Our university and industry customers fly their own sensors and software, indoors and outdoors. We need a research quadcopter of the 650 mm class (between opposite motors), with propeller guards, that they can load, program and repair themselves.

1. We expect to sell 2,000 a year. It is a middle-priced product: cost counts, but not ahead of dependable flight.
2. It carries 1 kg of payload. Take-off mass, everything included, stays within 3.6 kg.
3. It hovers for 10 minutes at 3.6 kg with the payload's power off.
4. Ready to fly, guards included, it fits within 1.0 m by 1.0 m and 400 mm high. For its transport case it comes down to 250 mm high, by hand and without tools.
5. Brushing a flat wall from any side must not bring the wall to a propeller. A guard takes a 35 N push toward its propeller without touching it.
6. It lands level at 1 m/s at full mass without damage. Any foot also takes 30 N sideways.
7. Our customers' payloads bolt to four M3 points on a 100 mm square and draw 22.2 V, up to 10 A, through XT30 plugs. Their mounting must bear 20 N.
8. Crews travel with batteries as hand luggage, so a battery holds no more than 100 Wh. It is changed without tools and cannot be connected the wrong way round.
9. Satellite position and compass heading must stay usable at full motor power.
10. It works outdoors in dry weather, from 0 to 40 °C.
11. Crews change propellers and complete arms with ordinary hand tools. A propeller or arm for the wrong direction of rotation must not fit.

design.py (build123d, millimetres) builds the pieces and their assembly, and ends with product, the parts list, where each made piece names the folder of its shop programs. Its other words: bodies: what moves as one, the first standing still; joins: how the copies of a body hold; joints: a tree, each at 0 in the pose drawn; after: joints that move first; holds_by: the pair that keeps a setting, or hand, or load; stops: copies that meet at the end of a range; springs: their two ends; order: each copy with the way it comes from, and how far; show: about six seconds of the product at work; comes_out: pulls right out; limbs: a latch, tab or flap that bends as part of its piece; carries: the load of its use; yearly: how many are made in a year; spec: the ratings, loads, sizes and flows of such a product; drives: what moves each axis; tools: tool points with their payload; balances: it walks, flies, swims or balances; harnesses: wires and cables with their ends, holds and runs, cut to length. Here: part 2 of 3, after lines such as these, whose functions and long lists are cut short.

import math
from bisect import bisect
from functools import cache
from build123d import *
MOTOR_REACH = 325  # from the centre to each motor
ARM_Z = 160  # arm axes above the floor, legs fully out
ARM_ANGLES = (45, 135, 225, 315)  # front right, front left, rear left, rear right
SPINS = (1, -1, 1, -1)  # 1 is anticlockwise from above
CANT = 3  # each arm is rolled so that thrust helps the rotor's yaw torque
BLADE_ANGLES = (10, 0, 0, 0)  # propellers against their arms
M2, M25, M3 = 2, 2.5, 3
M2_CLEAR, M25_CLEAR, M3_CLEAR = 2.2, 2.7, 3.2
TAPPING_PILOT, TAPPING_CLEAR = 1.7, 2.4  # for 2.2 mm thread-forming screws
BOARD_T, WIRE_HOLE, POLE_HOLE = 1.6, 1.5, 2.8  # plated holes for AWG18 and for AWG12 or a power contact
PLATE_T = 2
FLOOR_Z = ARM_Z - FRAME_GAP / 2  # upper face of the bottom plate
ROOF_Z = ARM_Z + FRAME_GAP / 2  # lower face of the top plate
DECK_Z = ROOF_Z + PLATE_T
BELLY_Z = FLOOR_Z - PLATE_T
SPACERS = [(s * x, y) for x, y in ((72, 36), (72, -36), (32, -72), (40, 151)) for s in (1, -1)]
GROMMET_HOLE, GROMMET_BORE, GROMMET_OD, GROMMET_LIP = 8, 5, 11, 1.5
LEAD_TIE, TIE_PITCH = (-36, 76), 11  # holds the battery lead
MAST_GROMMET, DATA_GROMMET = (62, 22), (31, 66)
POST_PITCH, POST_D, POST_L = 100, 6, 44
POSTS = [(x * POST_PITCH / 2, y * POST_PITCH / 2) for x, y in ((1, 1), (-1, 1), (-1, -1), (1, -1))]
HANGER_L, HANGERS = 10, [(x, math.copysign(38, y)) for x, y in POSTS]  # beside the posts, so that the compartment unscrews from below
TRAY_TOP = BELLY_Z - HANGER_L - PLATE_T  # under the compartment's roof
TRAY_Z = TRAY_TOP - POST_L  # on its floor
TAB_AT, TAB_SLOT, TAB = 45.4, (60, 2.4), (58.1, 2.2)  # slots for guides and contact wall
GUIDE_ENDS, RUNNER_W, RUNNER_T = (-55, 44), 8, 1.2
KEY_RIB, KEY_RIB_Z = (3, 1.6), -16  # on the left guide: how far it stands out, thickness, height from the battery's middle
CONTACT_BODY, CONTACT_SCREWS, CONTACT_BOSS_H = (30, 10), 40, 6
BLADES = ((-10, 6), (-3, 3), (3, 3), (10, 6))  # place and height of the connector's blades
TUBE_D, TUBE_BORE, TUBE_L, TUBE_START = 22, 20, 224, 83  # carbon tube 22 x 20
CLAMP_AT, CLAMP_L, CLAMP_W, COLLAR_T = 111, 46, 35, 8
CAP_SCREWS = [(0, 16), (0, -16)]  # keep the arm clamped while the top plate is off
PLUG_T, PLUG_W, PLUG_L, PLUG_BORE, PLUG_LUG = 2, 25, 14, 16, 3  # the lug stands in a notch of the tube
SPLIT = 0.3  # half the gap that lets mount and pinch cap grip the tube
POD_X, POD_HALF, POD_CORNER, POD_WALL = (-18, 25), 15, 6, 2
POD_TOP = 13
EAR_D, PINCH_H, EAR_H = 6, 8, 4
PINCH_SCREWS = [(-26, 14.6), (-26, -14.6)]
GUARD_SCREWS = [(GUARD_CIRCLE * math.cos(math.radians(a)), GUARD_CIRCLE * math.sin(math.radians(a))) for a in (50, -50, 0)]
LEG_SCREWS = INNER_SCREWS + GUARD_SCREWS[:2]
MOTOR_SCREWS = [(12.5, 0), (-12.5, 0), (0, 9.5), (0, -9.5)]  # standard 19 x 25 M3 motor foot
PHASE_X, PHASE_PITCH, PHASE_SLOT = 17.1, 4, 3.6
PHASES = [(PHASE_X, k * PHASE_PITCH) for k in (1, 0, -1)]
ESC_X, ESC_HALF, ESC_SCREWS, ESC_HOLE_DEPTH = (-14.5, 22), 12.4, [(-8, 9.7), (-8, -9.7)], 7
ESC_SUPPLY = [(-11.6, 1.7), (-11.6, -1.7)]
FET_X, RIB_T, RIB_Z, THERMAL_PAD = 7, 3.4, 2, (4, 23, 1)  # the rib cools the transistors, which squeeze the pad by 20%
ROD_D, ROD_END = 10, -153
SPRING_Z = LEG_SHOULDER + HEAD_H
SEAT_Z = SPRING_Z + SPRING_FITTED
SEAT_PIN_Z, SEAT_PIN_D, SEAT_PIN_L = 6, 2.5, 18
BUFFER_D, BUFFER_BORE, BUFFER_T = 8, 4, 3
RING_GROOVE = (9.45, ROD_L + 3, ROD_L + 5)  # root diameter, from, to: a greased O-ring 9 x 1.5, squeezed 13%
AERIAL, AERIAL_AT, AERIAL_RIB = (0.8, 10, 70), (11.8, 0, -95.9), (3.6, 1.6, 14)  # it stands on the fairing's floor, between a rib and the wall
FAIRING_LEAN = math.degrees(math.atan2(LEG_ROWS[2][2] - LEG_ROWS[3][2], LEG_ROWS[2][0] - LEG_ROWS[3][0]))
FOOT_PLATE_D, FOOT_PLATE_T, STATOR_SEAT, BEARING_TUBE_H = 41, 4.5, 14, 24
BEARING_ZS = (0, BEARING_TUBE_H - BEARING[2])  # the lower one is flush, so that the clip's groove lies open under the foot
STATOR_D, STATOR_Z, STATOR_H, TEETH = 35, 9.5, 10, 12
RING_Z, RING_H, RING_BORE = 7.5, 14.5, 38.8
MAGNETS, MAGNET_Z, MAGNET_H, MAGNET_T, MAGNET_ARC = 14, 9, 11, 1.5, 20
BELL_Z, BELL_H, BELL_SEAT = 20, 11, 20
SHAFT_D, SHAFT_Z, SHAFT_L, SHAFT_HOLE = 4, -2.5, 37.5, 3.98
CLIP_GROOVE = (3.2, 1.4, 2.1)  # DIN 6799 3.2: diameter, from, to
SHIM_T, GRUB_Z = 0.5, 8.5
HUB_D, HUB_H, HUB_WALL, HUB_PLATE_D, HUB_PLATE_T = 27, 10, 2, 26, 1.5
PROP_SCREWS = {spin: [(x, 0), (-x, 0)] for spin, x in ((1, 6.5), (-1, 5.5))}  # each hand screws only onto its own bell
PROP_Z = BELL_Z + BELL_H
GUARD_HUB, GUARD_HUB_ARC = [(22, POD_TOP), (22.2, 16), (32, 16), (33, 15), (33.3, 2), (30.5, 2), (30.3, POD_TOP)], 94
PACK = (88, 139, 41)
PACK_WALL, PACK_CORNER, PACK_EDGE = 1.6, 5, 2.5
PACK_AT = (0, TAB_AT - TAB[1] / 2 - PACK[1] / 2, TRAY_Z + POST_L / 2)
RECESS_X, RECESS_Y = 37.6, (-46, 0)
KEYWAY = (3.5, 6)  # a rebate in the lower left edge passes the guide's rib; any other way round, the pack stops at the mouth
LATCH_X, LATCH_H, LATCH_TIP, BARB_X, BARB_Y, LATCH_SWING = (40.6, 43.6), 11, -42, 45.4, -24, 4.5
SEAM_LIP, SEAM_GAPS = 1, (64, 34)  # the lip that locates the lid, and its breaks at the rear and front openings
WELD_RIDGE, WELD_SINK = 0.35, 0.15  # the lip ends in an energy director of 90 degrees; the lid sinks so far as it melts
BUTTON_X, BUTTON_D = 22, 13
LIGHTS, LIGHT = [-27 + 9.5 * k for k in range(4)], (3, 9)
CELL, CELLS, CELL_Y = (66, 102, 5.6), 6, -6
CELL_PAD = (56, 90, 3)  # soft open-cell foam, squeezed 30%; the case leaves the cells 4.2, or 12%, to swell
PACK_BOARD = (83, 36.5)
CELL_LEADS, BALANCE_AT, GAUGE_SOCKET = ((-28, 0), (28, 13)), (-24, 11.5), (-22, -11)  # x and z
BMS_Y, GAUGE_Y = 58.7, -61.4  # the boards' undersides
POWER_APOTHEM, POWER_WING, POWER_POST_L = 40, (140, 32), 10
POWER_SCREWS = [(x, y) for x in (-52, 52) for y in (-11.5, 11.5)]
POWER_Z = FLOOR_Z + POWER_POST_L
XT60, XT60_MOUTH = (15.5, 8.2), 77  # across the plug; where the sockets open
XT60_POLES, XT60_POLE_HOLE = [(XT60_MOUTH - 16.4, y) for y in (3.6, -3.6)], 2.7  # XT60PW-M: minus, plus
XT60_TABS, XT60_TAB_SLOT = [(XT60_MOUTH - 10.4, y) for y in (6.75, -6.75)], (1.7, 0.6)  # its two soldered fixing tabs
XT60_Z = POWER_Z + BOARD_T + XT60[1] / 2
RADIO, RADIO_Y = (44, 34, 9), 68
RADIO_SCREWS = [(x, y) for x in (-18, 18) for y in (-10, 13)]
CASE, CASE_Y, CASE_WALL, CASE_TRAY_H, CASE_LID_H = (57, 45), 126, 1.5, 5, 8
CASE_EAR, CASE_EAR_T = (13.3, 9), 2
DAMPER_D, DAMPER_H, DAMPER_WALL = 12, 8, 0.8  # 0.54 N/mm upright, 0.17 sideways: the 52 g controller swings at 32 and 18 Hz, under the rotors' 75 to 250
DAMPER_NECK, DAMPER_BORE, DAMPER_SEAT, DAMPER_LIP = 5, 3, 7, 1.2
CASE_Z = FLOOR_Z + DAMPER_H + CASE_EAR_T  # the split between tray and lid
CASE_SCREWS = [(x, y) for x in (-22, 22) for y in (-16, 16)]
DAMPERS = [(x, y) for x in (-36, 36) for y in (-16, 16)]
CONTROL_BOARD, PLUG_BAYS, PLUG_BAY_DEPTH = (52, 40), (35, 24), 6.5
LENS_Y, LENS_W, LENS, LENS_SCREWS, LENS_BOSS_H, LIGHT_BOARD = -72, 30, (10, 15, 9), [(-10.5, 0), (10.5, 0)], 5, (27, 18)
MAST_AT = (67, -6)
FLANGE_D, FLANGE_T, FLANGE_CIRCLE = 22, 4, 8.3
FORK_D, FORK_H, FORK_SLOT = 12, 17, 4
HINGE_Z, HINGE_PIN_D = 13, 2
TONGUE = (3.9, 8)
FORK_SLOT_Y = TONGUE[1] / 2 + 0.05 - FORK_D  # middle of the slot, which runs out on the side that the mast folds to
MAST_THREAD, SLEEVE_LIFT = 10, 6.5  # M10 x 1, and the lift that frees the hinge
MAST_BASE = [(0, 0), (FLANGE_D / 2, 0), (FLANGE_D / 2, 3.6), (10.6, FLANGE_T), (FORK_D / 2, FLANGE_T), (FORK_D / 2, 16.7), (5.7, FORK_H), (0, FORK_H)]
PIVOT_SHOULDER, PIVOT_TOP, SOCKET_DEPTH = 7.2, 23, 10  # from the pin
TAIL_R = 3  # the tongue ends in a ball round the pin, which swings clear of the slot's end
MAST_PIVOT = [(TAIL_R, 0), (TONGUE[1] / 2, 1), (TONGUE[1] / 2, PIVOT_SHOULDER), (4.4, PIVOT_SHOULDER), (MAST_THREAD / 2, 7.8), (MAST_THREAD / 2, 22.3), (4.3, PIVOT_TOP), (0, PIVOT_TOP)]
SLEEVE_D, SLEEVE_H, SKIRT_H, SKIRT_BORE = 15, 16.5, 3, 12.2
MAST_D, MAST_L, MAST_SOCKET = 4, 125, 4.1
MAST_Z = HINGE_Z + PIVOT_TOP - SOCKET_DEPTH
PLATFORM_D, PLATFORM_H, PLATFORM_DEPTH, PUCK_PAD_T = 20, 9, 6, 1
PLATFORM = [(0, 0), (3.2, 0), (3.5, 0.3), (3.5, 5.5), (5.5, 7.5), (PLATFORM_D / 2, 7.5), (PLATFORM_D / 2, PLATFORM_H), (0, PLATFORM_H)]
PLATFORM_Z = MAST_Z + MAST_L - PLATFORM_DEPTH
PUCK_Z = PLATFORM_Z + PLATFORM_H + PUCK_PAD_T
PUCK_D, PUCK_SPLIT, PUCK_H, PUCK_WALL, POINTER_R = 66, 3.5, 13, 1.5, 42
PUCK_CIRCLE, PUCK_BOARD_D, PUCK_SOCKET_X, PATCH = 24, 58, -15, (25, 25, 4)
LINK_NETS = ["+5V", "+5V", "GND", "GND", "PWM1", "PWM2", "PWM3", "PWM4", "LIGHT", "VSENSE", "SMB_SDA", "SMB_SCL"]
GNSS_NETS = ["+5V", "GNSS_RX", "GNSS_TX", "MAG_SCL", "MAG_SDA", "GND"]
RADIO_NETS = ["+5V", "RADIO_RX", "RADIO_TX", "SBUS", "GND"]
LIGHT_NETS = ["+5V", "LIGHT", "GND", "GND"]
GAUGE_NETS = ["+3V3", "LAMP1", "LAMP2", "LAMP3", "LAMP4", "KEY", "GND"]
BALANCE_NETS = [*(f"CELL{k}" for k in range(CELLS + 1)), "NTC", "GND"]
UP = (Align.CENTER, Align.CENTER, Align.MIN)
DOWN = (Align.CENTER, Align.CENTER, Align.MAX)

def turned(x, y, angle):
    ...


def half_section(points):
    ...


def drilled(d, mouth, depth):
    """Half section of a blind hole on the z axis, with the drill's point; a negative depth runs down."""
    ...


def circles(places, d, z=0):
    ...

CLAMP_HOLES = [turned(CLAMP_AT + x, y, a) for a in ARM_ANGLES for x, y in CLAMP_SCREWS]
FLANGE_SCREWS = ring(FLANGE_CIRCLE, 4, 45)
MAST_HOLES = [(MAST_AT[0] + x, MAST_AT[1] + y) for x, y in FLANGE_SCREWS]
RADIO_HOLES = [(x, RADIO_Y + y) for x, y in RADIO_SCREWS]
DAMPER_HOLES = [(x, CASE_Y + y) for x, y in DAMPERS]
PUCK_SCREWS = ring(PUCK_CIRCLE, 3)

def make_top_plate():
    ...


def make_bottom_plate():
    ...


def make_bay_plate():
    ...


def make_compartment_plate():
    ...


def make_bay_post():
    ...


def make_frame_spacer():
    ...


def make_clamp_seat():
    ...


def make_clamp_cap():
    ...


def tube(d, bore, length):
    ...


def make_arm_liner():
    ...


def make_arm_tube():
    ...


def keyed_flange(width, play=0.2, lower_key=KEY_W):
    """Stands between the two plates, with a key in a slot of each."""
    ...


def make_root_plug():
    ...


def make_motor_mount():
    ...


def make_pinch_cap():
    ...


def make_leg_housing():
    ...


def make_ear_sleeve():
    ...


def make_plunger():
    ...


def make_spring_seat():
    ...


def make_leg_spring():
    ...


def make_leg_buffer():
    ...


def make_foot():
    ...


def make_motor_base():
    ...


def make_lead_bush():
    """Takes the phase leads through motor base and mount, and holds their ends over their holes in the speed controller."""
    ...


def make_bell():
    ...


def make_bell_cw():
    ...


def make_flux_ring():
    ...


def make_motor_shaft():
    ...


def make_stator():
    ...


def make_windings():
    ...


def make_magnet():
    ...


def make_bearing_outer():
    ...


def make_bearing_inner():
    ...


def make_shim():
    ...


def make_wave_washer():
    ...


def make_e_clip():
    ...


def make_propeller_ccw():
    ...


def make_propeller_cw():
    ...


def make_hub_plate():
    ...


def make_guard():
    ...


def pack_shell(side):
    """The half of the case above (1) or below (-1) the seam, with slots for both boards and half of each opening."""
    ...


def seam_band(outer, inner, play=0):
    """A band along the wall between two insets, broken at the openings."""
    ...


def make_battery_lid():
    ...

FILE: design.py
def make_battery_tub():
    inner, outer = LATCH_X
    root = RECESS_Y[1] + 1
    with BuildPart() as tub:
        add(pack_shell(-1))
        with BuildSketch():  # latch arms, each with a thumb pad and a barb that leads in at 17 degrees, catches 1.1 deep and can be drawn in 1.8
            Polygon((inner, root), (inner, BARB_Y), (inner + 1.4, LATCH_TIP), (outer + 1.4, LATCH_TIP), (outer + 1.4, LATCH_TIP + 9), (outer, LATCH_TIP + 12), (outer, BARB_Y),
                    (BARB_X, BARB_Y), (BARB_X, BARB_Y + 1), (outer, BARB_Y + 7), (outer, root), align=None)
            mirror(about=Plane.YZ)
        extrude(amount=LATCH_H, dir=(0, 0, -1), taper=0.6)
        extrude(seam_band(PACK_WALL / 2, PACK_WALL, 0.4), SEAM_LIP + WELD_RIDGE)
        chamfer([edge for edge in tub.edges().group_by(Axis.Z)[-1] if edge.length > PACK_WALL], WELD_RIDGE)
    return tub.part


def make_battery_button():
    with BuildPart() as button:  # silicone key: a rim behind the wall, a thin web, and a stem on the switch
        revolve(half_section([(0, 2.2), (3.6, 2.2), (4, 1.2), (5, 1.2), (5.2, 2.2), (BUTTON_D / 2 - 0.4, 2.2), (BUTTON_D / 2, 1.8), (BUTTON_D / 2, -0.15), (8, -0.15),
                              (8, -4.9), (6.4, -4.9), (5.2, 0.5), (2.2, 0.5), (2, -2.6), (0, -2.6)]), Axis.Z)
    return button.part


def make_light_pipe():
    middle = sum(LIGHTS) / len(LIGHTS)
    with BuildPart() as pipe:
        with BuildSketch():
            with Locations((middle, 0)):
                RectangleRounded(37, 13, 1.5)
        extrude(amount=-1.5)
        with BuildSketch():
            with Locations(*[(x, 0) for x in LIGHTS]):
                SlotOverall(LIGHT[1], LIGHT[0], rotation=90)
        extrude(amount=PACK_WALL + 0.1, taper=1)
    return pipe.part


def make_cell_block():
    with BuildPart() as block:
        with BuildSketch(Plane.XZ):
            with GridLocations(0, CELL[2], 1, CELLS):
                RectangleRounded(CELL[0], CELL[2], 1.5)
        extrude(amount=CELL[1] / 2, both=True)
    return block.part


def pad(length, width, thickness):
    with BuildPart() as sheet:
        Box(length, width, thickness, align=UP)
    return sheet.part


def make_cell_pad():
    return pad(*CELL_PAD)


def make_thermal_pad():
    return pad(*THERMAL_PAD)


def make_pack_socket():
    with BuildPart() as socket:
        Box(*CONTACT_BODY, 9, align=UP)
        for x, high in BLADES:
            with Locations((x, 0, 1.5)):
                Box(1, high + 0.4, 8, align=UP, mode=Mode.SUBTRACT)
    return socket.part


def make_contact_block():
    with BuildPart() as block:
        with BuildSketch():
            RectangleRounded(CONTACT_SCREWS + 8, CONTACT_BODY[1] + 2, 2)
        extrude(amount=2)
        Box(*CONTACT_BODY, CONTACT_BOSS_H - 0.2, align=DOWN)
        for x, high in BLADES:
            with Locations((x, 0, 4)):
                Box(1, high, CONTACT_BOSS_H + 11, align=DOWN)
        with GridLocations(CONTACT_SCREWS, 0, 2, 1):
            Hole(TAPPING_CLEAR / 2)
    return block.part


def make_battery_guide():
    """x runs with the battery, z points at it."""
    rear, front = GUIDE_ENDS
    catch = PACK_AT[1] + BARB_Y - 0.6
    with BuildPart() as guide:
        with BuildSketch():
            with Locations(((rear + front) / 2, 0)):
                Rectangle(front - rear, POST_L - 0.1)
            RectangleRounded(TAB[0], POST_L + 2 * PLATE_T - 0.4, 0.6)
            with Locations((catch + 4.5, 0)):
                RectangleRounded(9, 2 * LATCH_H + 4, 1, mode=Mode.SUBTRACT)  # the barb's window
            with Locations((2, 0)), GridLocations(36, 0, 2, 1):
                RectangleRounded(30, 24, 4, mode=Mode.SUBTRACT)
        extrude(amount=-TAB[1])
        with BuildSketch():
            with Locations(((rear + front) / 2, 0)), GridLocations(0, POST_L - 0.1 - RUNNER_T, 1, 2):
                Rectangle(front - rear, RUNNER_T)
        extrude(amount=RUNNER_W, taper=0.6)
    return guide.part


def make_keyed_guide():
    with BuildPart() as guide:
        add(make_battery_guide())
        with BuildSketch():
            with Locations((sum(GUIDE_ENDS) / 2, KEY_RIB_Z)):
                Rectangle(GUIDE_ENDS[1] - GUIDE_ENDS[0], KEY_RIB[1])
        extrude(amount=KEY_RIB[0], taper=1)
    return guide.part


def make_contact_wall():
    with BuildPart() as wall:
        with BuildSketch():
            RectangleRounded(PACK[0], POST_L - 0.1, 2)
            RectangleRounded(TAB[0], POST_L + 2 * PLATE_T - 0.4, 0.6)
            RectangleRounded(CONTACT_BODY[0] + 0.6, CONTACT_BODY[1] + 0.6, 0.4, mode=Mode.SUBTRACT)
        extrude(amount=TAB[1])
        with BuildSketch(Plane.XY.offset(TAB[1])):
            with GridLocations(CONTACT_SCREWS, 0, 2, 1):
                Circle(2.6)
            with GridLocations(0, 24, 1, 2):
                SlotOverall(PACK[0] - 8, 1.4)
        extrude(amount=CONTACT_BOSS_H - TAB[1], taper=1)
        with GridLocations(CONTACT_SCREWS, 0, 2, 1):
            Hole(TAPPING_PILOT / 2)
    return wall.part


# ---- Avionics
def board(size, corner, holes=(), hole_d=TAPPING_CLEAR, centre=(0, 0)):
    with BuildPart() as laminate:
        with BuildSketch():
            with Locations(centre):
                RectangleRounded(*size, corner)
        extrude(amount=BOARD_T)
        if holes:
            with Locations(*holes):
                Hole(hole_d / 2)
    return laminate.part


def make_speed_controller():
    with BuildPart() as laminate:
        add(board((ESC_X[1] - ESC_X[0], 2 * ESC_HALF), 3.5, ESC_SCREWS, M2_CLEAR, (sum(ESC_X) / 2, 0)))
        with Locations(*ESC_SUPPLY, *PHASES):
            Hole(WIRE_HOLE / 2)
    return laminate.part


def make_flight_controller():
    return board(CONTROL_BOARD, 2, CASE_SCREWS)


def make_management_board():
    with BuildPart() as laminate:
        add(board(PACK_BOARD, 2, [(x, -z) for x, z in CELL_LEADS] + [(x, 0) for x, _ in BLADES], POLE_HOLE))
        with BuildSketch():
            with Locations((-PACK[0] / 2, PACK[2] / 2)):
                RectangleRounded(*(2 * (size + PACK_WALL + 0.5) for size in KEYWAY), 1)  # clears the keyway
        extrude(amount=BOARD_T, mode=Mode.SUBTRACT)
    return laminate.part


def make_gauge_board():
    return board(PACK_BOARD, 2)


def make_light_board():
    return board(LIGHT_BOARD, 2, LENS_SCREWS)


def make_receiver_board():
    with BuildPart() as laminate:
        Cylinder(PUCK_BOARD_D / 2, BOARD_T, align=UP)
        with Locations(*PUCK_SCREWS):
            Hole(TAPPING_CLEAR / 2)
    return laminate.part


def make_power_board():
    with BuildPart() as laminate:
        with BuildSketch() as outline:
            RegularPolygon(POWER_APOTHEM, 8, major_radius=False, rotation=22.5)
            Rectangle(POWER_WING[0], POWER_WING[1] + 4)
            fillet(outline.vertices(), 2)
        extrude(amount=BOARD_T)
        with Locations(*POWER_SCREWS):
            Hole(M25_CLEAR / 2)
        with PolarLocations(0, 2), Locations(*XT60_POLES):
            Hole(XT60_POLE_HOLE / 2)
        with BuildSketch():
            with PolarLocations(0, 2), Locations(*XT60_TABS):
                SlotOverall(*XT60_TAB_SLOT)
        extrude(amount=BOARD_T, mode=Mode.SUBTRACT)
    return laminate.part


def case_body(height):
    with BuildPart() as body:
        with BuildSketch():
            RectangleRounded(*CASE, 4)
        extrude(amount=height, taper=1.5)
        fillet(body.edges().group_by(Axis.Z)[-1 if height > 0 else 0], 1.5)
    return body.part


def case_half(height):
    """A tray from the split at z = 0 to that height, up or down."""
    with BuildPart() as half:
        add(case_body(height))
        with BuildSketch():
            RectangleRounded(CASE[0] - 2 * CASE_WALL, CASE[1] - 2 * CASE_WALL, 4 - CASE_WALL)
        extrude(amount=height - math.copysign(CASE_WALL, height), taper=1.5, mode=Mode.SUBTRACT)
    return half.part


def make_controller_tray():
    """Of zinc, for the mass that tunes the dampers."""
    with BuildPart() as tray:
        add(case_half(-CASE_TRAY_H))
        with BuildSketch():
            with Locations(*[(x - math.copysign((CASE_EAR[0] - CASE_EAR[1]) / 2, x), y) for x, y in DAMPERS]):
                RectangleRounded(*CASE_EAR, 1)
        extrude(amount=-CASE_EAR_T, taper=2)
        extrude(circles(CASE_SCREWS, 5, -BOARD_T), BOARD_T + CASE_WALL - CASE_TRAY_H)
        with BuildSketch(Plane.XZ):  # room for the grip of a micro USB plug, 10.6 x 8.5
            Trapezoid(12, 3.1, 87, rotation=180, align=(Align.CENTER, Align.MIN))
        extrude(amount=-CASE[1], mode=Mode.SUBTRACT)
        with Locations(*CASE_SCREWS):
            Hole(TAPPING_CLEAR / 2)
        with Locations(*DAMPERS):
            Hole(DAMPER_NECK / 2)
    return tray.part


def make_controller_lid():
    inside = CASE_LID_H - CASE_WALL
    with BuildPart() as lid:
        add(case_half(CASE_LID_H))
        with BuildSketch():  # bays through wall and roof leave every plug's latch free
            with GridLocations(0, CASE[1], 1, 2):
                Rectangle(PLUG_BAYS[0], 2 * PLUG_BAY_DEPTH)
            with GridLocations(CASE[0], 0, 2, 1):
                Rectangle(2 * PLUG_BAY_DEPTH, PLUG_BAYS[1])
        extrude(amount=CASE_LID_H, taper=3, mode=Mode.SUBTRACT)
        extrude(circles(CASE_SCREWS, 4.8, inside), -inside, taper=1)
        extrude(circles(CASE_SCREWS, TAPPING_PILOT + 0.1), inside, taper=0.7, mode=Mode.SUBTRACT)
    return lid.part


def make_damper():
    """A hollow ball with a neck and lip at each end, which button into plate and ear."""
    with BuildPart() as damper:
        with BuildSketch(Plane.XZ):
            SlotOverall(DAMPER_D, DAMPER_H)
            Rectangle(DAMPER_SEAT, DAMPER_H)
            Rectangle(DAMPER_NECK, DAMPER_H + 2 * PLATE_T)
            with GridLocations(0, DAMPER_H + 2 * PLATE_T + DAMPER_LIP, 1, 2):
                Rectangle(DAMPER_SEAT, DAMPER_LIP)
            SlotOverall(DAMPER_D - 2 * DAMPER_WALL, DAMPER_H - 2 * DAMPER_WALL, mode=Mode.SUBTRACT)
            Rectangle(DAMPER_BORE, 3 * DAMPER_H, mode=Mode.SUBTRACT)
            split(bisect_by=Plane.YZ)
        revolve(axis=Axis.Z)
    return damper.part


def make_radio():
    with BuildPart() as radio:
        with BuildSketch():
            RectangleRounded(*RADIO[:2], 2)
        extrude(amount=RADIO[2])
        with Locations((0, 0, RADIO[2])), GridLocations(3, 0, 7, 1):
            Box(1.6, RADIO[1], 2, align=DOWN, mode=Mode.SUBTRACT)  # cooling fins
        extrude(circles(RADIO_SCREWS, M25), 5, mode=Mode.SUBTRACT)
        with Locations((-RADIO[0] / 2, 4, RADIO[2] / 2)):
            Box(6, 7.8, 4.4, mode=Mode.SUBTRACT)  # JST GH 5 socket
    return radio.part


def make_light_holder():
    with BuildPart() as holder:
        extrude(keyed_flange(LENS_W), PLUG_T)
        with BuildSketch():
            RectangleRounded(LENS[0] + 0.2, LENS[1] + 0.2, 3.6)
        extrude(amount=PLUG_T, mode=Mode.SUBTRACT)
        extrude(circles(LENS_SCREWS, 5), -LENS_BOSS_H, taper=1)
        extrude(circles(LENS_SCREWS, TAPPING_PILOT, -LENS_BOSS_H), LENS_BOSS_H + 0.6, mode=Mode.SUBTRACT)
    return holder.part


def make_status_lens():
    with BuildPart() as lens:
        with BuildSketch():
            RectangleRounded(*LENS[:2], 3.5)
        extrude(amount=LENS[2], taper=3)
        fillet(lens.edges().group_by(Axis.Z)[-1], 2)
        with BuildSketch():
            RectangleRounded(LENS[0] + 4, LENS[1] + 4, 2)
        extrude(amount=-CASE_WALL)
        with BuildSketch(Plane.XY.offset(-CASE_WALL)):
            RectangleRounded(LENS[0] - 2 * CASE_WALL, LENS[1] - 2 * CASE_WALL, 2)
        extrude(amount=LENS[2], taper=3, mode=Mode.SUBTRACT)
    return lens.part


def xt60_outline(inset=0):
    """The keyed section of an XT60 connector, across x."""
    with BuildSketch(Plane.YZ) as outline:
        Rectangle(XT60[0] - 2 * inset, XT60[1] - 2 * inset)
        chamfer(outline.vertices().group_by(Axis.X)[-1], 2.4 - inset / 2)
    return outline.sketch


def make_battery_socket():
    with BuildPart() as socket:
        extrude(xt60_outline(), -18.4)
        with BuildSketch():
            with Locations((-XT60_MOUTH, 0)):
                with Locations(*XT60_POLES):
                    Circle(XT60_POLE_HOLE / 2 - 0.15)
                with Locations(*XT60_TABS):
                    SlotOverall(*(size - 0.2 for size in XT60_TAB_SLOT))
        extrude(amount=-XT60[1] / 2 - BOARD_T - 1)
        extrude(xt60_outline(0.8), -8, mode=Mode.SUBTRACT)
    return socket.part


def make_battery_plug():
    with BuildPart() as plug:
        with Locations((9, -2, 0)):
            Box(14, XT60[0] + 4, XT60[1] + 6)  # cap that turns the leads forward
        fillet(plug.edges(), 1.5)
        extrude(xt60_outline(), 3)
        extrude(xt60_outline(0.79), -7.5)
    return plug.part


def make_grommet():
    with BuildPart() as grommet:
        with Locations((0, 0, -GROMMET_LIP / 2), (0, 0, PLATE_T + GROMMET_LIP / 2)):
            Cylinder(GROMMET_OD / 2, GROMMET_LIP)
        fillet(grommet.edges().filter_by(GeomType.CIRCLE), 0.5)
        Cylinder(GROMMET_HOLE / 2, PLATE_T, align=UP)
        Hole(GROMMET_BORE / 2)
    return grommet.part


def make_board_post():
    with BuildPart() as post:
        with BuildSketch():
            RegularPolygon(2.5, 6, major_radius=False)
        extrude(amount=POWER_POST_L)
        Hole(M25 / 2)
    return post.part


def make_hanger():
    return tube(POST_D, M25, HANGER_L)


def make_aerial():
    return pad(*AERIAL)


def make_patch_aerial():
    return pad(*PATCH)

# ---- Mast and puck
def make_mast_base():
    with BuildPart() as base:
        revolve(half_section(MAST_BASE), Axis.Z)
        with BuildSketch(Plane.XY.offset(HINGE_Z - TONGUE[1] / 2)):  # its closed end stops the mast upright, its floor stops it flat
            with Locations((0, FORK_SLOT_Y)):
                SlotOverall(2 * FORK_D, FORK_SLOT, rotation=90)
        extrude(amount=FORK_H, mode=Mode.SUBTRACT)
        with Locations(*FLANGE_SCREWS):
            Hole(M25 / 2)
        with Locations((0, 0, HINGE_Z)):
            Cylinder(HINGE_PIN_D / 2 - 0.01, FLANGE_D, rotation=(0, 90, 0), mode=Mode.SUBTRACT)
    return base.part


def make_mast_pivot():
    with BuildPart() as pivot:
        with BuildSketch(Plane.XZ):
            with BuildLine():
                Polyline(*MAST_PIVOT, (0, -TAIL_R))
                CenterArc((0, 0), TAIL_R, -90, 90)
            make_face()
        revolve(axis=Axis.Z)
        revolve(drilled(MAST_SOCKET, PIVOT_TOP, -SOCKET_DEPTH), Axis.Z, mode=Mode.SUBTRACT)
        with BuildSketch(Plane.XY.offset(PIVOT_SHOULDER)):
            Circle(FORK_D)
            SlotOverall(TONGUE[1] - 0.02, TONGUE[0], rotation=90, mode=Mode.SUBTRACT)
        extrude(amount=-FORK_H, mode=Mode.SUBTRACT)
        Cylinder(HINGE_PIN_D / 2 + 0.015, FORK_D, rotation=(0, 90, 0), mode=Mode.SUBTRACT)
    return pivot.part


def make_mast_sleeve():
    with BuildPart() as sleeve:
        Cylinder(SLEEVE_D / 2, SLEEVE_H, align=UP)
        chamfer(sleeve.edges().group_by(Axis.Z)[0], 0.4)
        Hole(MAST_THREAD / 2)
        Cylinder(SKIRT_BORE / 2, SKIRT_H, align=UP, mode=Mode.SUBTRACT)
    return sleeve.part


def rod(d, length, edge=0.2):
    with BuildPart() as pin:
        Cylinder(d / 2, length, align=UP)
        chamfer(pin.edges().filter_by(GeomType.CIRCLE), edge)
    return pin.part


def make_mast_rod():
    return rod(MAST_D, MAST_L)


def make_puck_platform():
    with BuildPart() as platform:
        revolve(half_section(PLATFORM), Axis.Z)
        revolve(drilled(MAST_SOCKET, 0, PLATFORM_DEPTH), Axis.Z, mode=Mode.SUBTRACT)
    return platform.part


def make_puck_pad():
    with BuildPart() as disc:
        Cylinder(PLATFORM_D / 2, PUCK_PAD_T, align=UP)
    return disc.part


def make_puck_base():
    rim = PUCK_D / 2
    with BuildPart() as base:
        revolve(half_section([(0, 0), (rim - 2, 0), (rim - 0.2, 1.8), (rim, PUCK_SPLIT), (rim - PUCK_WALL, PUCK_SPLIT), (rim - 2.6, PUCK_WALL), (0, PUCK_WALL)]), Axis.Z)
        extrude(circles(PUCK_SCREWS, 5, PUCK_WALL), PUCK_SPLIT - PUCK_WALL)
        with Locations(*PUCK_SCREWS):
            Hole(TAPPING_CLEAR / 2)
        with BuildSketch():
            with Locations((PUCK_SOCKET_X, 0)):
                RectangleRounded(8, 13, 1)  # for the JST GH 6 plug
        extrude(amount=PUCK_WALL, mode=Mode.SUBTRACT)
    return base.part


def dome(wall):
    rim, high = PUCK_D / 2 - wall, PUCK_H - PUCK_SPLIT - wall
    with BuildSketch(Plane.XZ) as section:
        with BuildLine():
            Polyline((0, high), (0, 0), (rim, 0), (rim - 0.4, high - 2))
            TangentArc((0, high), (rim - 0.4, high - 2), tangent=(1, 0))
        make_face()
        fillet(section.vertices().sort_by(Axis.X)[-2], 4.5 - wall)
    return section.sketch


def make_puck_cover():
    with BuildPart() as cover:
        revolve(dome(0), Axis.Z)
        with BuildSketch() as pointer:  # shows which way the compass faces
            Polygon((-6, PUCK_D / 2 - 3), (6, PUCK_D / 2 - 3), (0, POINTER_R + 1.5), align=None)
            fillet(pointer.vertices().sort_by(Axis.Y)[-1], 1.2)
        extrude(amount=3, taper=3)
        revolve(dome(PUCK_WALL), Axis.Z, mode=Mode.SUBTRACT)
        extrude(circles(PUCK_SCREWS, 4.8, 7.6), BOARD_T - 7.6, taper=1)
        extrude(circles(PUCK_SCREWS, TAPPING_PILOT), 6.8, mode=Mode.SUBTRACT)
    return cover.part


# ---- Standard parts
CAP_HEADS = {M2: (3.8, 1.5), M25: (4.5, 2)}  # ISO 4762: head, key
BUTTON_HEADS = {M25: (4.7, 1.4, 1.5), M3: (5.7, 1.65, 2)}  # ISO 7380: head, height, key


def key_socket(key, z):
    with BuildSketch(Plane.XY.offset(z)) as hexagon:
        RegularPolygon(key / 2, 6, major_radius=False)
    return hexagon.sketch


def make_cap_screw(d, length):
    head, key = CAP_HEADS[d]
    with BuildPart() as screw:
        revolve(half_section([(0, -length), (d / 2 - 0.3, -length), (d / 2, 0.3 - length), (d / 2, 0), (head / 2, 0), (head / 2, d - 0.2), (head / 2 - 0.2, d), (0, d)]), Axis.Z)
        extrude(key_socket(key, d), -0.55 * d, mode=Mode.SUBTRACT)
    return screw.part


def make_button_screw(d, length):
    head, high, key = BUTTON_HEADS[d]
    with BuildPart() as screw:
        with BuildSketch(Plane.XZ):
            with BuildLine():
                Polyline((0.65 * key, high), (0, high), (0, -length), (d / 2 - 0.3, -length), (d / 2, 0.3 - length), (d / 2, 0), (head / 2, 0), (head / 2, 0.25))
                RadiusArc((head / 2, 0.25), (0.65 * key, high), -0.6 * head)
            make_face()
        revolve(axis=Axis.Z)
        extrude(key_socket(key, high), -0.6 * high, mode=Mode.SUBTRACT)
    return screw.part


def make_tapping_screw(length):
    with BuildPart() as screw:
        revolve(half_section([(0, -length), (0.2, -length), (1.1, 1.8 - length), (1.1, 0), (2.1, 0), (2.1, 1.1), (1.4, 1.8), (0, 1.8)]), Axis.Z)
        with BuildSketch(Plane.XY.offset(1.8)):
            Rectangle(2.2, 0.5)
            Rectangle(0.5, 2.2)
        extrude(amount=-1, mode=Mode.SUBTRACT)
    return screw.part


def make_grub_screw():
    with BuildPart() as screw:
        Cylinder(M3 / 2, 6, align=DOWN)
        chamfer(screw.edges().group_by(Axis.Z)[0], 0.35)
        extrude(key_socket(1.5, 0), -2, mode=Mode.SUBTRACT)
    return screw.part


def make_o_ring():
    with BuildPart() as o_ring:
        Torus(5.25, 0.75)
    return o_ring.part


# ---- Where things stand
OVER = Rot(180, 0, 0)
ALONG_X = Location(Plane.YZ)
TO_REAR, TO_FRONT = Rot(90, 0, 0), Rot(-90, 0, 0)
ARMS = [Pos(0, 0, ARM_Z) * Rot(0, 0, a) for a in ARM_ANGLES]
PODS = [arm * Pos(MOTOR_REACH, 0, 0) * Rot(spin * CANT, 0, 0) for arm, spin in zip(ARMS, SPINS)]
TUBES = [pod * Pos(TUBE_START - MOTOR_REACH, 0, 0) * ALONG_X * Rot(0, 0, 0 if spin > 0 else 180) for pod, spin in zip(PODS, SPINS)]
MOTORS = [pod * Pos(0, 0, POD_TOP) for pod in PODS]
ROTORS = [motor * Rot(0, 0, a) for motor, a in zip(MOTORS, BLADE_ANGLES)]
AERIALS = [pod * Pos(AERIAL_AT) * Rot(0, FAIRING_LEAN, 0) * Pos(0.5, 0, 0) for pod in PODS]
BATTERY = Pos(PACK_AT)
MAST = Pos(*MAST_AT, DECK_Z)
FORK = MAST * Rot(0, 0, 90)  # the mast folds to the right, where the puck stays 17 clear of both rotors
PUCK = MAST * Pos(0, 0, PUCK_Z)
CONTROLLER = Pos(0, CASE_Y, CASE_Z)
STATUS = Pos(0, LENS_Y, ARM_Z) * TO_REAR
GUIDES = [Pos(0, 0, PACK_AT[2]) * Rot(0, a, 0) * Pos(TAB[1] / 2 - TAB_AT, 0, 0) * ALONG_X for a in (0, 180)]
WALL = Pos(0, TAB_AT - TAB[1] / 2, PACK_AT[2]) * TO_FRONT
PANEL = BATTERY * Pos(0, PACK_WALL - PACK[1] / 2, 0) * TO_REAR
INLETS = [Rot(0, 0, a) * Pos(XT60_MOUTH, 0, XT60_Z) for a in (180, 0)]

if __name__ == "__main__":
    compartment_plate, post, spacer, hanger, board_post = make_compartment_plate(), make_bay_post(), make_frame_spacer(), make_hanger(), make_board_post()
    seat, cap, liner, arm_tube, root_plug = make_clamp_seat(), make_clamp_cap(), make_arm_liner(), make_arm_tube(), make_root_plug()
    mount, leg, esc, thermal_pad, aerial, guard = make_motor_mount(), make_leg_housing(), make_speed_controller(), make_thermal_pad(), make_aerial(), make_guard()
    plunger, spring, spring_seat, buffer, foot, o_ring = make_plunger(), make_leg_spring(), make_spring_seat(), make_leg_buffer(), make_foot(), make_o_ring()
    base, stator, windings, outer_ring, inner_ring = make_motor_base(), make_stator(), make_windings(), make_bearing_outer(), make_bearing_inner()
    bell, flux_ring, magnet, shaft, shim, e_clip, grub = make_bell(), make_flux_ring(), make_magnet(), make_motor_shaft(), make_shim(), make_e_clip(), make_grub_screw()
    prop_ccw, prop_cw, hub_plate, seat_pin = make_propeller_ccw(), make_propeller_cw(), make_hub_plate(), rod(SEAT_PIN_D, SEAT_PIN_L)
    cell_pad, damper, grommet, inlet = make_cell_pad(), make_damper(), make_grommet(), make_battery_socket()
    ear_sleeve, lead_bush, pinch_cap, bell_cw, wave_washer = make_ear_sleeve(), make_lead_bush(), make_pinch_cap(), make_bell_cw(), make_wave_washer()
    frame_screw, post_screw, pinch_screw = make_button_screw(M25, 6), make_button_screw(M3, 8), make_cap_screw(M25, 16)
    motor_screw, prop_screw = make_button_screw(M3, 6), make_button_screw(M3, 16)
    clamp_screw, leg_screw, guard_screw, board_screw = make_cap_screw(M25, 25), make_cap_screw(M25, 10), make_cap_screw(M25, 8), make_cap_screw(M2, 6)
    short_screw, case_screw = make_tapping_screw(6.5), make_tapping_screw(9.5)
    assembly = Compound(children=[
        Pos(0, 0, BELLY_Z) * make_bottom_plate(),  # Bottom plate-1
        Pos(0, 0, ROOF_Z) * make_top_plate(),  # Top plate-1
        *[Pos(x, y, FLOOR_Z) * spacer for x, y in SPACERS],  # Frame spacer
        *[Pos(x, y, BELLY_Z) * OVER * frame_screw for x, y in SPACERS],  # Spacer screw
        *[Pos(x, y, DECK_Z) * frame_screw for x, y in SPACERS],  # Spacer screw
        Pos(0, 0, DECK_Z + POST_L) * make_bay_plate(),  # Bay plate-1
        *[Pos(x, y, z) * post for z in (DECK_Z, TRAY_Z) for x, y in POSTS],  # Bay post
        *[Pos(x, y, z) * OVER * post_screw for z in (ROOF_Z, TRAY_Z - PLATE_T) for x, y in POSTS],  # Post screw
        *[Pos(x, y, z + PLATE_T) * post_screw for z in (DECK_Z + POST_L, TRAY_TOP) for x, y in POSTS],  # Post screw
        *[Pos(0, 0, z) * Rot(0, 0, a) * compartment_plate for z, a in ((TRAY_Z - PLATE_T, 90), (TRAY_TOP, 0))],  # Compartment plate
        *[Pos(x, y, BELLY_Z - HANGER_L) * hanger for x, y in HANGERS],  # Hanger
        *[Pos(x, y, FLOOR_Z) * frame_screw for x, y in HANGERS],  # Hanger screw
        *[Pos(x, y, TRAY_TOP) * OVER * frame_screw for x, y in HANGERS],  # Hanger screw
        GUIDES[0] * make_keyed_guide(),  # Keyed guide-1
        GUIDES[1] * make_battery_guide(),  # Battery guide-1
        WALL * make_contact_wall(),  # Contact wall-1
        WALL * Pos(0, 0, CONTACT_BOSS_H) * make_contact_block(),  # Contact block-1
        *[WALL * Pos(s * CONTACT_SCREWS / 2, 0, CONTACT_BOSS_H + 2) * short_screw for s in (1, -1)],  # Contact screw
        *[arm * Pos(CLAMP_AT, 0, 0) * OVER * seat for arm in ARMS],  # Clamp seat
        *[arm * Pos(CLAMP_AT, 0, 0) * cap for arm in ARMS],  # Clamp cap
        *[arm * Pos(CLAMP_AT + x, y, EAR_H) * guard_screw for arm in ARMS for x, y in CAP_SCREWS],  # Cap screw
        *[Pos(x, y, BELLY_Z) * OVER * frame_screw for x, y in CLAMP_HOLES],  # Seat screw
        *[Pos(x, y, DECK_Z) * clamp_screw for x, y in CLAMP_HOLES],  # Clamp screw
        *[arm * Pos(CLAMP_AT - CLAMP_L / 2, 0, 0) * ALONG_X * liner for arm in ARMS],  # Arm liner
        *[place * arm_tube for place in TUBES],  # Arm tube
        *[place * root_plug for place in TUBES],  # Root plug
        *[pod * mount for pod in PODS],  # Motor mount
        *[pod * pinch_cap for pod in PODS],  # Pinch cap
        *[pod * Pos(x, y, -SPLIT - PINCH_H) * OVER * pinch_screw for pod in PODS for x, y in PINCH_SCREWS],  # Pinch screw
        *[pod * Pos(FET_X, 0, RIB_Z - THERMAL_PAD[2]) * thermal_pad for pod in PODS],  # Thermal pad
        *[pod * Pos(0, 0, SPLIT - BOARD_T) * esc for pod in PODS],  # Speed controller
        *[pod * Pos(x, y, SPLIT - BOARD_T) * OVER * board_screw for pod in PODS for x, y in ESC_SCREWS],  # Board screw
        *[pod * leg for pod in PODS],  # Leg housing
        *[pod * Pos(x, y, -SPLIT - EAR_H) * ear_sleeve for pod in PODS for x, y in LEG_SCREWS],  # Ear sleeve
        *[pod * Pos(x, y, -SPLIT - EAR_H) * OVER * leg_screw for pod in PODS for x, y in LEG_SCREWS],  # Leg screw
        *[place * aerial for place in AERIALS],  # Aerial
        *[pod * Pos(0, 0, ROD_END) * plunger for pod in PODS],  # Plunger
        *[pod * Pos(0, 0, ROD_END + sum(RING_GROOVE[1:]) / 2) * o_ring for pod in PODS],  # Friction ring
        *[pod * Pos(0, 0, SPRING_Z) * spring for pod in PODS],  # Leg spring
        *[pod * Pos(0, 0, SEAT_Z) * spring_seat for pod in PODS],  # Spring seat
        *[pod * Pos(0, 0, SEAT_Z - 1 - BUFFER_T) * buffer for pod in PODS],  # Leg buffer
        *[pod * Pos(0, SEAT_PIN_L / 2, SEAT_Z + SEAT_PIN_Z) * TO_REAR * seat_pin for pod in PODS],  # Seat pin
        *[pod * Pos(0, 0, -ARM_Z) * foot for pod in PODS],  # Foot
        *[pod * guard for pod in PODS],  # Guard
        *[pod * Pos(x, y, GUARD_HUB[1][1]) * guard_screw for pod in PODS for x, y in GUARD_SCREWS],  # Guard screw
        *[motor * base for motor in MOTORS],  # Motor base
        *[motor * Pos(x, y, -POD_WALL) * OVER * motor_screw for motor in MOTORS for x, y in MOTOR_SCREWS],  # Motor screw
        *[motor * Pos(0, 0, FOOT_PLATE_T) * lead_bush for motor in MOTORS],  # Lead bush
        *[motor * Pos(0, 0, STATOR_Z) * stator for motor in MOTORS],  # Stator
        *[motor * Pos(0, 0, STATOR_Z) * windings for motor in MOTORS],  # Windings
        *[motor * Pos(0, 0, z) * outer_ring for motor in MOTORS for z in BEARING_ZS],  # Bearing outer ring
        *[rotor * Pos(0, 0, z) * inner_ring for rotor in ROTORS for z in BEARING_ZS],  # Bearing inner ring
        *[rotor * Pos(0, 0, BELL_Z) * bell for rotor in ROTORS[0::2]],  # Bell
        *[rotor * Pos(0, 0, BELL_Z) * bell_cw for rotor in ROTORS[1::2]],  # Bell CW
        *[rotor * Pos(0, 0, RING_Z) * flux_ring for rotor in ROTORS],  # Flux ring
        *[rotor * Pos(0, 0, MAGNET_Z) * Rot(0, 0, 360 * k / MAGNETS - MAGNET_ARC / 2) * magnet for rotor in ROTORS for k in range(MAGNETS)],  # Magnet
        *[rotor * Pos(0, 0, SHAFT_Z) * shaft for rotor in ROTORS],  # Motor shaft
        *[rotor * Pos(0, SHAFT_D / 2 + 6, BELL_Z + GRUB_Z) * TO_FRONT * grub for rotor in ROTORS],  # Grub screw
        *[rotor * Pos(0, 0, BEARING_TUBE_H) * wave_washer for rotor in ROTORS],  # Wave washer
        *[rotor * Pos(0, 0, BEARING_ZS[0] - SHIM_T) * shim for rotor in ROTORS],  # Shim
        *[rotor * Pos(0, 0, SHAFT_Z + CLIP_GROOVE[1]) * e_clip for rotor in ROTORS],  # Shaft clip
        *[rotor * Pos(0, 0, PROP_Z) * prop_ccw for rotor in ROTORS[0::2]],  # Propeller CCW
        *[rotor * Pos(0, 0, PROP_Z) * prop_cw for rotor in ROTORS[1::2]],  # Propeller CW
        *[rotor * Pos(0, 0, PROP_Z + HUB_H) * hub_plate for rotor in ROTORS],  # Hub plate
        *[rotor * Pos(x, y, PROP_Z + HUB_H + HUB_PLATE_T) * prop_screw for rotor, spin in zip(ROTORS, SPINS) for x, y in PROP_SCREWS[spin]],  # Hub screw
        BATTERY * make_battery_tub(),  # Battery tub-1
        BATTERY * make_battery_lid(),  # Battery lid-1
        BATTERY * Pos(0, CELL_Y, 0) * make_cell_block(),  # Cell block-1
        *[BATTERY * Pos(0, CELL_Y, 0) * Rot(a, 0, 0) * Pos(0, 0, PACK_WALL - PACK[2] / 2) * cell_pad for a in (0, 180)],  # Cell pad
        BATTERY * Pos(0, BMS_Y, 0) * TO_FRONT * make_management_board(),  # Management board-1
        BATTERY * Pos(0, BMS_Y + BOARD_T, 0) * TO_FRONT * make_pack_socket(),  # Pack socket-1
        BATTERY * Pos(0, GAUGE_Y, 0) * TO_REAR * make_gauge_board(),  # Gauge board-1
        PANEL * Pos(BUTTON_X, 0, 0) * make_battery_button(),  # Battery button-1
        PANEL * Pos(0, 0, -0.15) * make_light_pipe(),  # Light pipe-1
        *[Pos(x, y, FLOOR_Z) * board_post for x, y in POWER_SCREWS],  # Board post
        *[Pos(x, y, BELLY_Z) * OVER * frame_screw for x, y in POWER_SCREWS],  # Power board screw
        *[Pos(x, y, POWER_Z + BOARD_T) * frame_screw for x, y in POWER_SCREWS],  # Power board screw
        Pos(0, 0, POWER_Z) * make_power_board(),  # Power board-1
        *[place * inlet for place in INLETS],  # Battery socket
        INLETS[0] * make_battery_plug(),  # Battery plug-1
        Pos(0, RADIO_Y, FLOOR_Z) * make_radio(),  # Radio-1
        *[Pos(x, y, BELLY_Z) * OVER * frame_screw for x, y in RADIO_HOLES],  # Radio screw
        *[Pos(x, y, FLOOR_Z + DAMPER_H / 2) * damper for x, y in DAMPER_HOLES],  # Damper
        CONTROLLER * make_controller_tray(),  # Controller tray-1
        CONTROLLER * Pos(0, 0, -BOARD_T) * make_flight_controller(),  # Flight controller-1
        CONTROLLER * make_controller_lid(),  # Controller lid-1
        *[CONTROLLER * Pos(x, y, -CASE_TRAY_H) * OVER * case_screw for x, y in CASE_SCREWS],  # Case screw
        STATUS * make_light_holder(),  # Light holder-1
        STATUS * make_status_lens(),  # Status lens-1
        STATUS * Pos(0, 0, -LENS_BOSS_H - BOARD_T) * make_light_board(),  # Light board-1
        *[STATUS * Pos(x, y, -LENS_BOSS_H - BOARD_T) * OVER * short_screw for x, y in LENS_SCREWS],  # Lens screw
        Pos(*DATA_GROMMET, BELLY_Z) * grommet,  # Grommet-1
        Pos(*MAST_GROMMET, ROOF_Z) * grommet,  # Grommet-2
        FORK * make_mast_base(),  # Mast base-1
        *[Pos(x, y, ROOF_Z) * OVER * frame_screw for x, y in MAST_HOLES],  # Mast screw
        FORK * Pos(-FORK_D / 2, 0, HINGE_Z) * ALONG_X * rod(HINGE_PIN_D, FORK_D),  # Hinge pin-1
        FORK * Pos(0, 0, HINGE_Z) * make_mast_pivot(),  # Mast pivot-1
        MAST * Pos(0, 0, FORK_H - SKIRT_H) * make_mast_sleeve(),  # Mast sleeve-1
        MAST * Pos(0, 0, MAST_Z) * make_mast_rod(),  # Mast rod-1
        MAST * Pos(0, 0, PLATFORM_Z) * make_puck_platform(),  # Puck platform-1
        PUCK * Pos(0, 0, -PUCK_PAD_T) * make_puck_pad(),  # Puck pad-1
        PUCK * make_puck_base(),  # Puck base-1
        PUCK * Pos(0, 0, PUCK_SPLIT) * make_receiver_board(),  # Receiver board-1
        PUCK * Pos(0, 0, PUCK_SPLIT + BOARD_T) * make_patch_aerial(),  # Patch aerial-1
        PUCK * Pos(0, 0, PUCK_SPLIT) * make_puck_cover(),  # Puck cover-1
        *[PUCK * Pos(x, y, 0) * OVER * case_screw for x, y in PUCK_SCREWS],  # Puck screw
    ])


# ---- The product
def point(frame, x=0, y=0, z=0):
    return [round(v, 3) for v in (frame * Pos(x, y, z)).position]


def way(frame, x=0, y=0, z=0):
    return [round(v, 6) for v in (frame * Pos(x, y, z)).position - frame.position]


def some(name, first, last):
    return [f"{name}-{k}" for k in range(first, last + 1)]


def of_arm(name, n, each):
    return some(name, each * (n - 1) + 1, each * n)


def put(copies, direction=None, travel=30):
    step = {"put": [copies] if isinstance(copies, str) else copies}
    return {**step, "from": direction, "travel": travel} if direction else step


def made(name, material, finish, **more):
    return {name: {"folder": name.lower().replace(" ", "_"), "material": material, "finish": finish, **more}}


def bought(name, what, material, finish, grams, **more):
    return {name: {"bought": what, "material": material, "finish": finish, "grams": grams, **more}}


def tapped(places, start, end, d=M25, pitch=0.45, male=False):
    return [{"male": male, "d": d, "pitch": pitch, "from": [x, y, start], "to": [x, y, end]} for x, y in places]


def propeller_of(n):
    return f"Propeller {'CCW' if SPINS[n - 1] > 0 else 'CW'}-{(n + 1) // 2}"


def bell_of(n):
    return f"{'Bell' if SPINS[n - 1] > 0 else 'Bell CW'}-{(n + 1) // 2}"


NUMBERS = (1, 2, 3, 4)
ABOVE, BELOW, AHEAD, BEHIND, LEFT, RIGHT = [0, 0, 1], [0, 0, -1], [0, 1, 0], [0, -1, 0], [-1, 0, 0], [1, 0, 0]
LAMINATE, ALLOY, DIE_CAST, NYLON = "phenolic laminate", "aluminium 6061-T6", "aluminium A380", "PA6-GF30"
CARBON, BLACK, ANODISED = "#2c333a plastic", "#17191c plastic", "black anodised"


def arm_joins(n):
    # The inner rings slide on the ground shaft, between wave washer and shim. Each rotor is balanced with putty, which is not drawn
    # Thermal pad and buffer are self-adhesive; the aerial takes a dab of glue at its top
    return [[f"Root plug-{n}", f"Arm tube-{n}", "glue"], [f"Arm liner-{n}", f"Arm tube-{n}", "press"], [f"Clamp seat-{n}", f"Arm liner-{n}", "clamp"],
            [f"Clamp cap-{n}", f"Arm liner-{n}", "clamp"], [f"Motor mount-{n}", f"Arm tube-{n}", "clamp"], [f"Pinch cap-{n}", f"Arm tube-{n}", "clamp"],
            [f"Thermal pad-{n}", f"Motor mount-{n}", "glue"], [f"Lead bush-{n}", f"Motor base-{n}", "press"],
            *[[s, f"Leg housing-{n}", "press"] for s in of_arm("Ear sleeve", n, 4)],
            [f"Aerial-{n}", f"Leg housing-{n}", "glue"], [f"Seat pin-{n}", f"Leg housing-{n}", "press"], [f"Leg buffer-{n}", f"Spring seat-{n}", "glue"],
            [f"Foot-{n}", f"Plunger-{n}", "press"], [f"Stator-{n}", f"Motor base-{n}", "glue"], [bell_of(n), f"Flux ring-{n}", "press"],
            [f"Motor shaft-{n}", bell_of(n), "press"], *[[m, f"Flux ring-{n}", "glue"] for m in of_arm("Magnet", n, MAGNETS)],
            *[[r, f"Motor base-{n}", "glue"] for r in of_arm("Bearing outer ring", n, 2)]]


def arm_steps(n):
    pod, rotor = PODS[n - 1], ROTORS[n - 1]
    up, down, inward = way(pod, z=1), way(pod, z=-1), way(pod, x=-1)
    (outer_low, outer_high), (inner_low, inner_high) = (of_arm(name, n, 2) for name in ("Bearing outer ring", "Bearing inner ring"))
    return [
        {"group": f"bell {n}", "steps": [put(bell_of(n)), put(f"Flux ring-{n}", down), put(of_arm("Magnet", n, MAGNETS), down), put(f"Motor shaft-{n}", down),
                                         put(f"Grub screw-{n}", way(rotor, y=1)), put(f"Wave washer-{n}", down)]},
        {"group": f"motor {n}", "steps": [put(f"Motor base-{n}"), put([outer_low, inner_low], down), put([outer_high, inner_high], up), put(f"Lead bush-{n}", up),
                                          put([f"Stator-{n}", f"Windings-{n}"], up), put(f"@bell {n}", up, 40), put(f"Shim-{n}", down),
                                          put(f"Shaft clip-{n}", way(rotor, x=-1))]},
        {"group": f"plunger {n}", "steps": [put(f"Plunger-{n}"), put(f"Friction ring-{n}", up)]},
        {"group": f"seat {n}", "steps": [put(f"Spring seat-{n}"), put(f"Leg buffer-{n}", down)]},
        {"group": f"leg {n}", "steps": [put(f"Leg housing-{n}"), put(of_arm("Ear sleeve", n, 4), up), put(f"@plunger {n}", up, 160), put(f"Leg spring-{n}", up, 90),
                                        put(f"@seat {n}", up, 60), put(f"Seat pin-{n}", way(pod, y=1)), put(f"Foot-{n}", down), put(f"Aerial-{n}", way(AERIALS[n - 1], z=1), 100)]},
        {"group": f"tube {n}", "steps": [put(f"Arm tube-{n}"), put(f"Arm liner-{n}", inward, 60), put(f"Root plug-{n}", inward)]},
        {"group": f"arm {n}", "steps": [put(f"Motor mount-{n}"), put(f"@motor {n}", up), put(of_arm("Motor screw", n, 4), down), put(f"Thermal pad-{n}", down),
                                        put(f"Speed controller-{n}", down), put(of_arm("Board screw", n, 2), down), put(f"@tube {n}", down), put(f"Pinch cap-{n}", down),
                                        put(of_arm("Pinch screw", n, 2), down), put(f"@leg {n}", down), put(of_arm("Leg screw", n, 4), down, 15)]}]


def rotor_steps(n):
    up = way(PODS[n - 1], z=1)
    return [put(f"Guard-{n}", up, 50), put(of_arm("Guard screw", n, 3), up), put(propeller_of(n), up), put(f"Hub plate-{n}", up), put(of_arm("Hub screw", n, 2), up)]


def socket_on(copy, ref, **more):
    return {"board": copy, "ref": ref, **more}


def harness(name, after, a, b, via, wires=None, cover=None, **more):
    run = {"via": ["a", *via, "b"], **({"cover": cover} if cover else {})}
    return {"name": name, "after": after, "ends": {"a": a, "b": b}, "runs": [run], **({"wires": wires} if wires else {}), **more}


def signal_wires(nets, size, amps, crossed=False):
    """Pin to pin; crossed takes the first pin to the last, so that a lead between facing sockets lies flat."""
    colours = {"+5V": "red", "+5V>+5V_GNSS": "red", "+3V3": "red", "GND": "black"}
    return [[net, f"a.{k}", f"b.{len(nets) + 1 - k if crossed else k}", f"{size} {colours.get(net, 'grey')}", amps if net in colours else 0.01] for k, net in enumerate(nets, 1)]

def arm_harnesses(n):
    arm, pod, esc = ARMS[n - 1], PODS[n - 1], f"Speed controller-{n}"
    side, fore = (math.copysign(1, v) for v in turned(1, 0, ARM_ANGLES[n - 1]))
    slanted, in_frame = way(pod, -0.8, 0, 0.6), {"after": f"@arm {n}", "keyed": "reaches only the socket in front of its own arm"}
    to_radio = [54, [side * 46, 49, 155]] if fore > 0 else [150, [side * 46, -30, 166], [side * 47, 20, 169], [side * 36, 52, 167]]

    def dab(y, z, after):
        return {"root": {"by": "glue", "on": f"Root plug-{n}", "at": point(arm, TUBE_START + 2, y, z), "along": way(arm, x=-1), "after": after}}

    return [
        harness(f"Phases {n}", esc, {"on": f"Windings-{n}", "by": "lead", "at": point(MOTORS[n - 1], PHASE_X, 0, STATOR_Z - 2.8), "out": way(pod, z=-1), "row": way(pod, y=-1),
                                     "pitch": PHASE_PITCH}, socket_on(esc, "J3"), [18],
                [[phase, f"a.{k}", f"b.{k}", "AWG20 silicone black", 7] for k, phase in enumerate("UVW", 1)]),
        harness(f"Arm supply {n}", esc, socket_on(esc, "J1", out=slanted), socket_on("Power board-1", f"J{n}", **in_frame), [232, point(pod, -40, -1, 4), "root", 38],
                [[f"VBAT>ARM{n}", "a.1", "b.2", "AWG18 silicone red", 7], ["GND", "a.2", "b.1", "AWG18 silicone black", 7]], "twisted", holds=dab(-4, 4, f"@tube {n}")),
        harness(f"Throttle {n}", esc, socket_on(esc, "J2", out=slanted), socket_on("Power board-1", f"J{n + 4}", **in_frame), [229, point(pod, -40, 5.5, 3), "root", 46],
                [[f"PWM>PWM{n}", "a.1", "b.1", "AWG26 white", 0.01], ["GND", "a.2", "b.2", "AWG26 black", 0.01]], "twisted", holds=dab(6.7, 2, f"@tube {n}")),
        harness(f"Aerial lead {n}", f"@leg {n}", {"on": f"Aerial-{n}", "by": "lead", "at": point(AERIALS[n - 1], -0.3, 0, AERIAL[2]), "out": way(AERIALS[n - 1], z=1)},
                {"on": "Radio-1", "by": "U.FL", "at": [side * 17, RADIO_Y - 6 + 3 * fore, FLOOR_Z + RADIO[2]], "out": ABOVE, "exit": [side, 0, 0], **in_frame, "keyed": "numbered sleeve"},
                [272, point(pod, 17, -5, -12), point(pod, 8, -8, -8), point(pod, -8, -4, -6), point(pod, -40, 0, -5), "root", *to_radio],
                cables=[{"kind": "coax", "d": 1.13, "from": "a", "to": "b"}], holds=dab(0, -7.4, f"@leg {n}"))]


def blade_tails(*numbers):
    pins = {str(k): point(WALL, BLADES[k - 1][0], 0, CONTACT_BOSS_H + 4) for k in numbers}
    return {"on": "Contact block-1", "by": "solder", "at": point(WALL, z=CONTACT_BOSS_H + 4), "out": AHEAD, "row": RIGHT, "pins": pins}


def cell_tab(x, z):
    return {"on": "Cell block-1", "by": "lead", "at": point(BATTERY, x, CELL_Y + CELL[1] / 2, z), "out": AHEAD}


EITHER_WAY = "the lead is the same either way round"

# Rails
#   VBAT 22.2 V, 30 A, 60 A peak: cell block, 2 x 30 A fuses and switching transistors of the management board, blade contacts, battery lead, power board
#     Hover at 3.6 kg, every outlet fully loaded: 4 x 4.7 + 10 + 0.5 = 29.3 A. Full throttle, for seconds: 4 x 12 + 10 + 0.5 = 58.5 A
#     Boards and AWG12 silicone leads bear 4 x 7 + 10 + 0.5 = 38.5 A. The pack reports its current, and the flight controller holds a minute's mean to the plug's 30 A
#   ARM1 to ARM4 22.2 V, a 15 A fuse each on the power board: XT30 (15 A), AWG18 silicone (16 A)
#   PAYLOAD 22.2 V, 10 A fuse: two XT30 sockets under the hatch of the top plate
#   +5V 3 A: step-down converter of the power board; the light lead feeds the lamp (0.1 A), and the link lead, on two 1 A contacts, flight controller (0.2 A),
#     radio (0.8 A) and two current-limiting switches: +5V_GNSS for the receiver (0.1 A), +5V_USER for the serial, CAN and gimbal ports (0.5 A in all)
#   +3V3: a regulator each on flight controller (0.6 A), receiver board (0.6 A) and management board (0.08 A)
# Loads and sensors
#   Motors 1 to 4, 7 A, 13 A peak, sensorless: Phases from their speed controller, which has Arm supply and Throttle from the power board
#     Each controller regulates to 13 A by its shunt, stops a blocked motor, and has a comparator that opens the bridge at 23 A
#   Gyroscopes, accelerometers, barometer: on the flight controller. Satellite receiver and compass: Receiver lead. Radio: Radio lead, four Aerial leads
#   Cell voltages and thermistor: Balance lead. Charge state: Battery data, then Link lead
#   Battery button: Gauge lead to the management board's controller, which opens the pack's transistors; pulling the battery plug cuts all drives directly
HARNESSES = [
    *[lead for n in NUMBERS for lead in arm_harnesses(n)],
    harness("Link lead", "@controller", socket_on("Power board-1", "J11"), socket_on("Flight controller-1", "J1", keyed=EITHER_WAY), [65], signal_wires(LINK_NETS, "AWG28", 0.8, True)),
    harness("Radio lead", "@controller", socket_on("Flight controller-1", "J3"),
            {"on": "Radio-1", "by": "JST GH 5", "at": [-RADIO[0] / 2, RADIO_Y + 4, FLOOR_Z + RADIO[2] / 2], "out": LEFT, "row": AHEAD},
            [78, [-44, 112, 161], [-40, 80, 152]], signal_wires(RADIO_NETS, "AWG28", 0.8)),
    harness("Light lead", "@light", socket_on("Power board-1", "J13"), socket_on("Light board-1", "J1", keyed=EITHER_WAY), [22], signal_wires(LIGHT_NETS, "AWG28", 0.1, True)),
    harness("Receiver lead", "@mast", socket_on("Receiver board-1", "J1"), socket_on("Flight controller-1", "J2", after="@light", fitted_in_place=True),  # plugged before the deck shuts
            [41, "high", 57, "low", 122, [*MAST_GROMMET, DECK_Z + 8], [*MAST_GROMMET, ROOF_Z - 5], [46, 10, 169], "roof", 115, [42, 100, 168], [44, 120, 162]],
            signal_wires(["+5V>+5V_GNSS", *GNSS_NETS[1:]], "AWG28 silicone", 0.1), "braid",
            holds={"high": {"tie": "Mast rod-1", "at": point(MAST, 0, 3.8, 115), "along": BELOW}, "low": {"tie": "Mast rod-1", "at": point(MAST, 0, 3.8, 58), "along": BELOW},
                   "roof": {"tie": "Top plate-1", "at": [37, 26, ROOF_Z - 1.8], "along": AHEAD}}),
    harness("Battery lead", "Battery plug-1", blade_tails(1, 4),
            {"on": "Battery socket-1", "drawn": "Battery plug-1", "by": "XT60", "at": point(INLETS[0], 9, -XT60[0] / 2 - 4), "out": AHEAD, "row": LEFT},
            [66, [-6, 72, 117], "belly", 112, [-76, 64, 137], [-88, 40, 146]], [["VBAT", "a.1", "b.2", "AWG12 silicone red", 30], ["GND", "a.4", "b.1", "AWG12 silicone black", 30]],
            holds={"belly": {"tie": "Bottom plate-1", "at": [*LEAD_TIE, BELLY_Z - 4.7], "along": LEFT}}),
    harness("Battery data", "@compartment", blade_tails(2, 3), socket_on("Power board-1", "J12", fitted_in_place=True),
            [105, [8, 64, 122], [*DATA_GROMMET, BELLY_Z - 8], [*DATA_GROMMET, FLOOR_Z + 6], [22, 54, 162]],
            [["SMB_SDA", "a.2", "b.1", "AWG26 white", 0.01], ["SMB_SCL", "a.3", "b.2", "AWG26 grey", 0.01]], "twisted"),
    *[harness(name, "@management", cell_tab(*at), socket_on("Management board-1", ref, out=BEHIND), [13.5], [[net, "a.1", "b.1", f"AWG12 silicone {colour}", 30]])
      for name, at, ref, net, colour in zip(("Cell plus", "Cell minus"), CELL_LEADS, ("J1", "J2"), ("VCELL", "GND"), ("red", "black"))],
    harness("Balance lead", "@management", {**cell_tab(*BALANCE_AT), "row": LEFT, "pitch": 1.25}, socket_on("Management board-1", "J4"), [7], signal_wires(BALANCE_NETS, "AWG28", 0.01)),
    harness("Gauge lead", "Gauge board-1", socket_on("Management board-1", "J5"), socket_on("Gauge board-1", "J1"),
            [138, *(point(BATTERY, -34.5, y, GAUGE_SOCKET[1]) for y in (45, -52))], signal_wires(GAUGE_NETS, "AWG30", 0.02)),
]

product = {
    "name": "Research quadcopter with propeller guards",
    "yearly": 2000,
    "pieces": {
        **made("Bottom plate", LAMINATE, CARBON), **made("Top plate", LAMINATE, CARBON), **made("Bay plate", LAMINATE, CARBON), **made("Compartment plate", LAMINATE, CARBON),
        **made("Frame spacer", ALLOY, ANODISED), **made("Bay post", ALLOY, ANODISED),
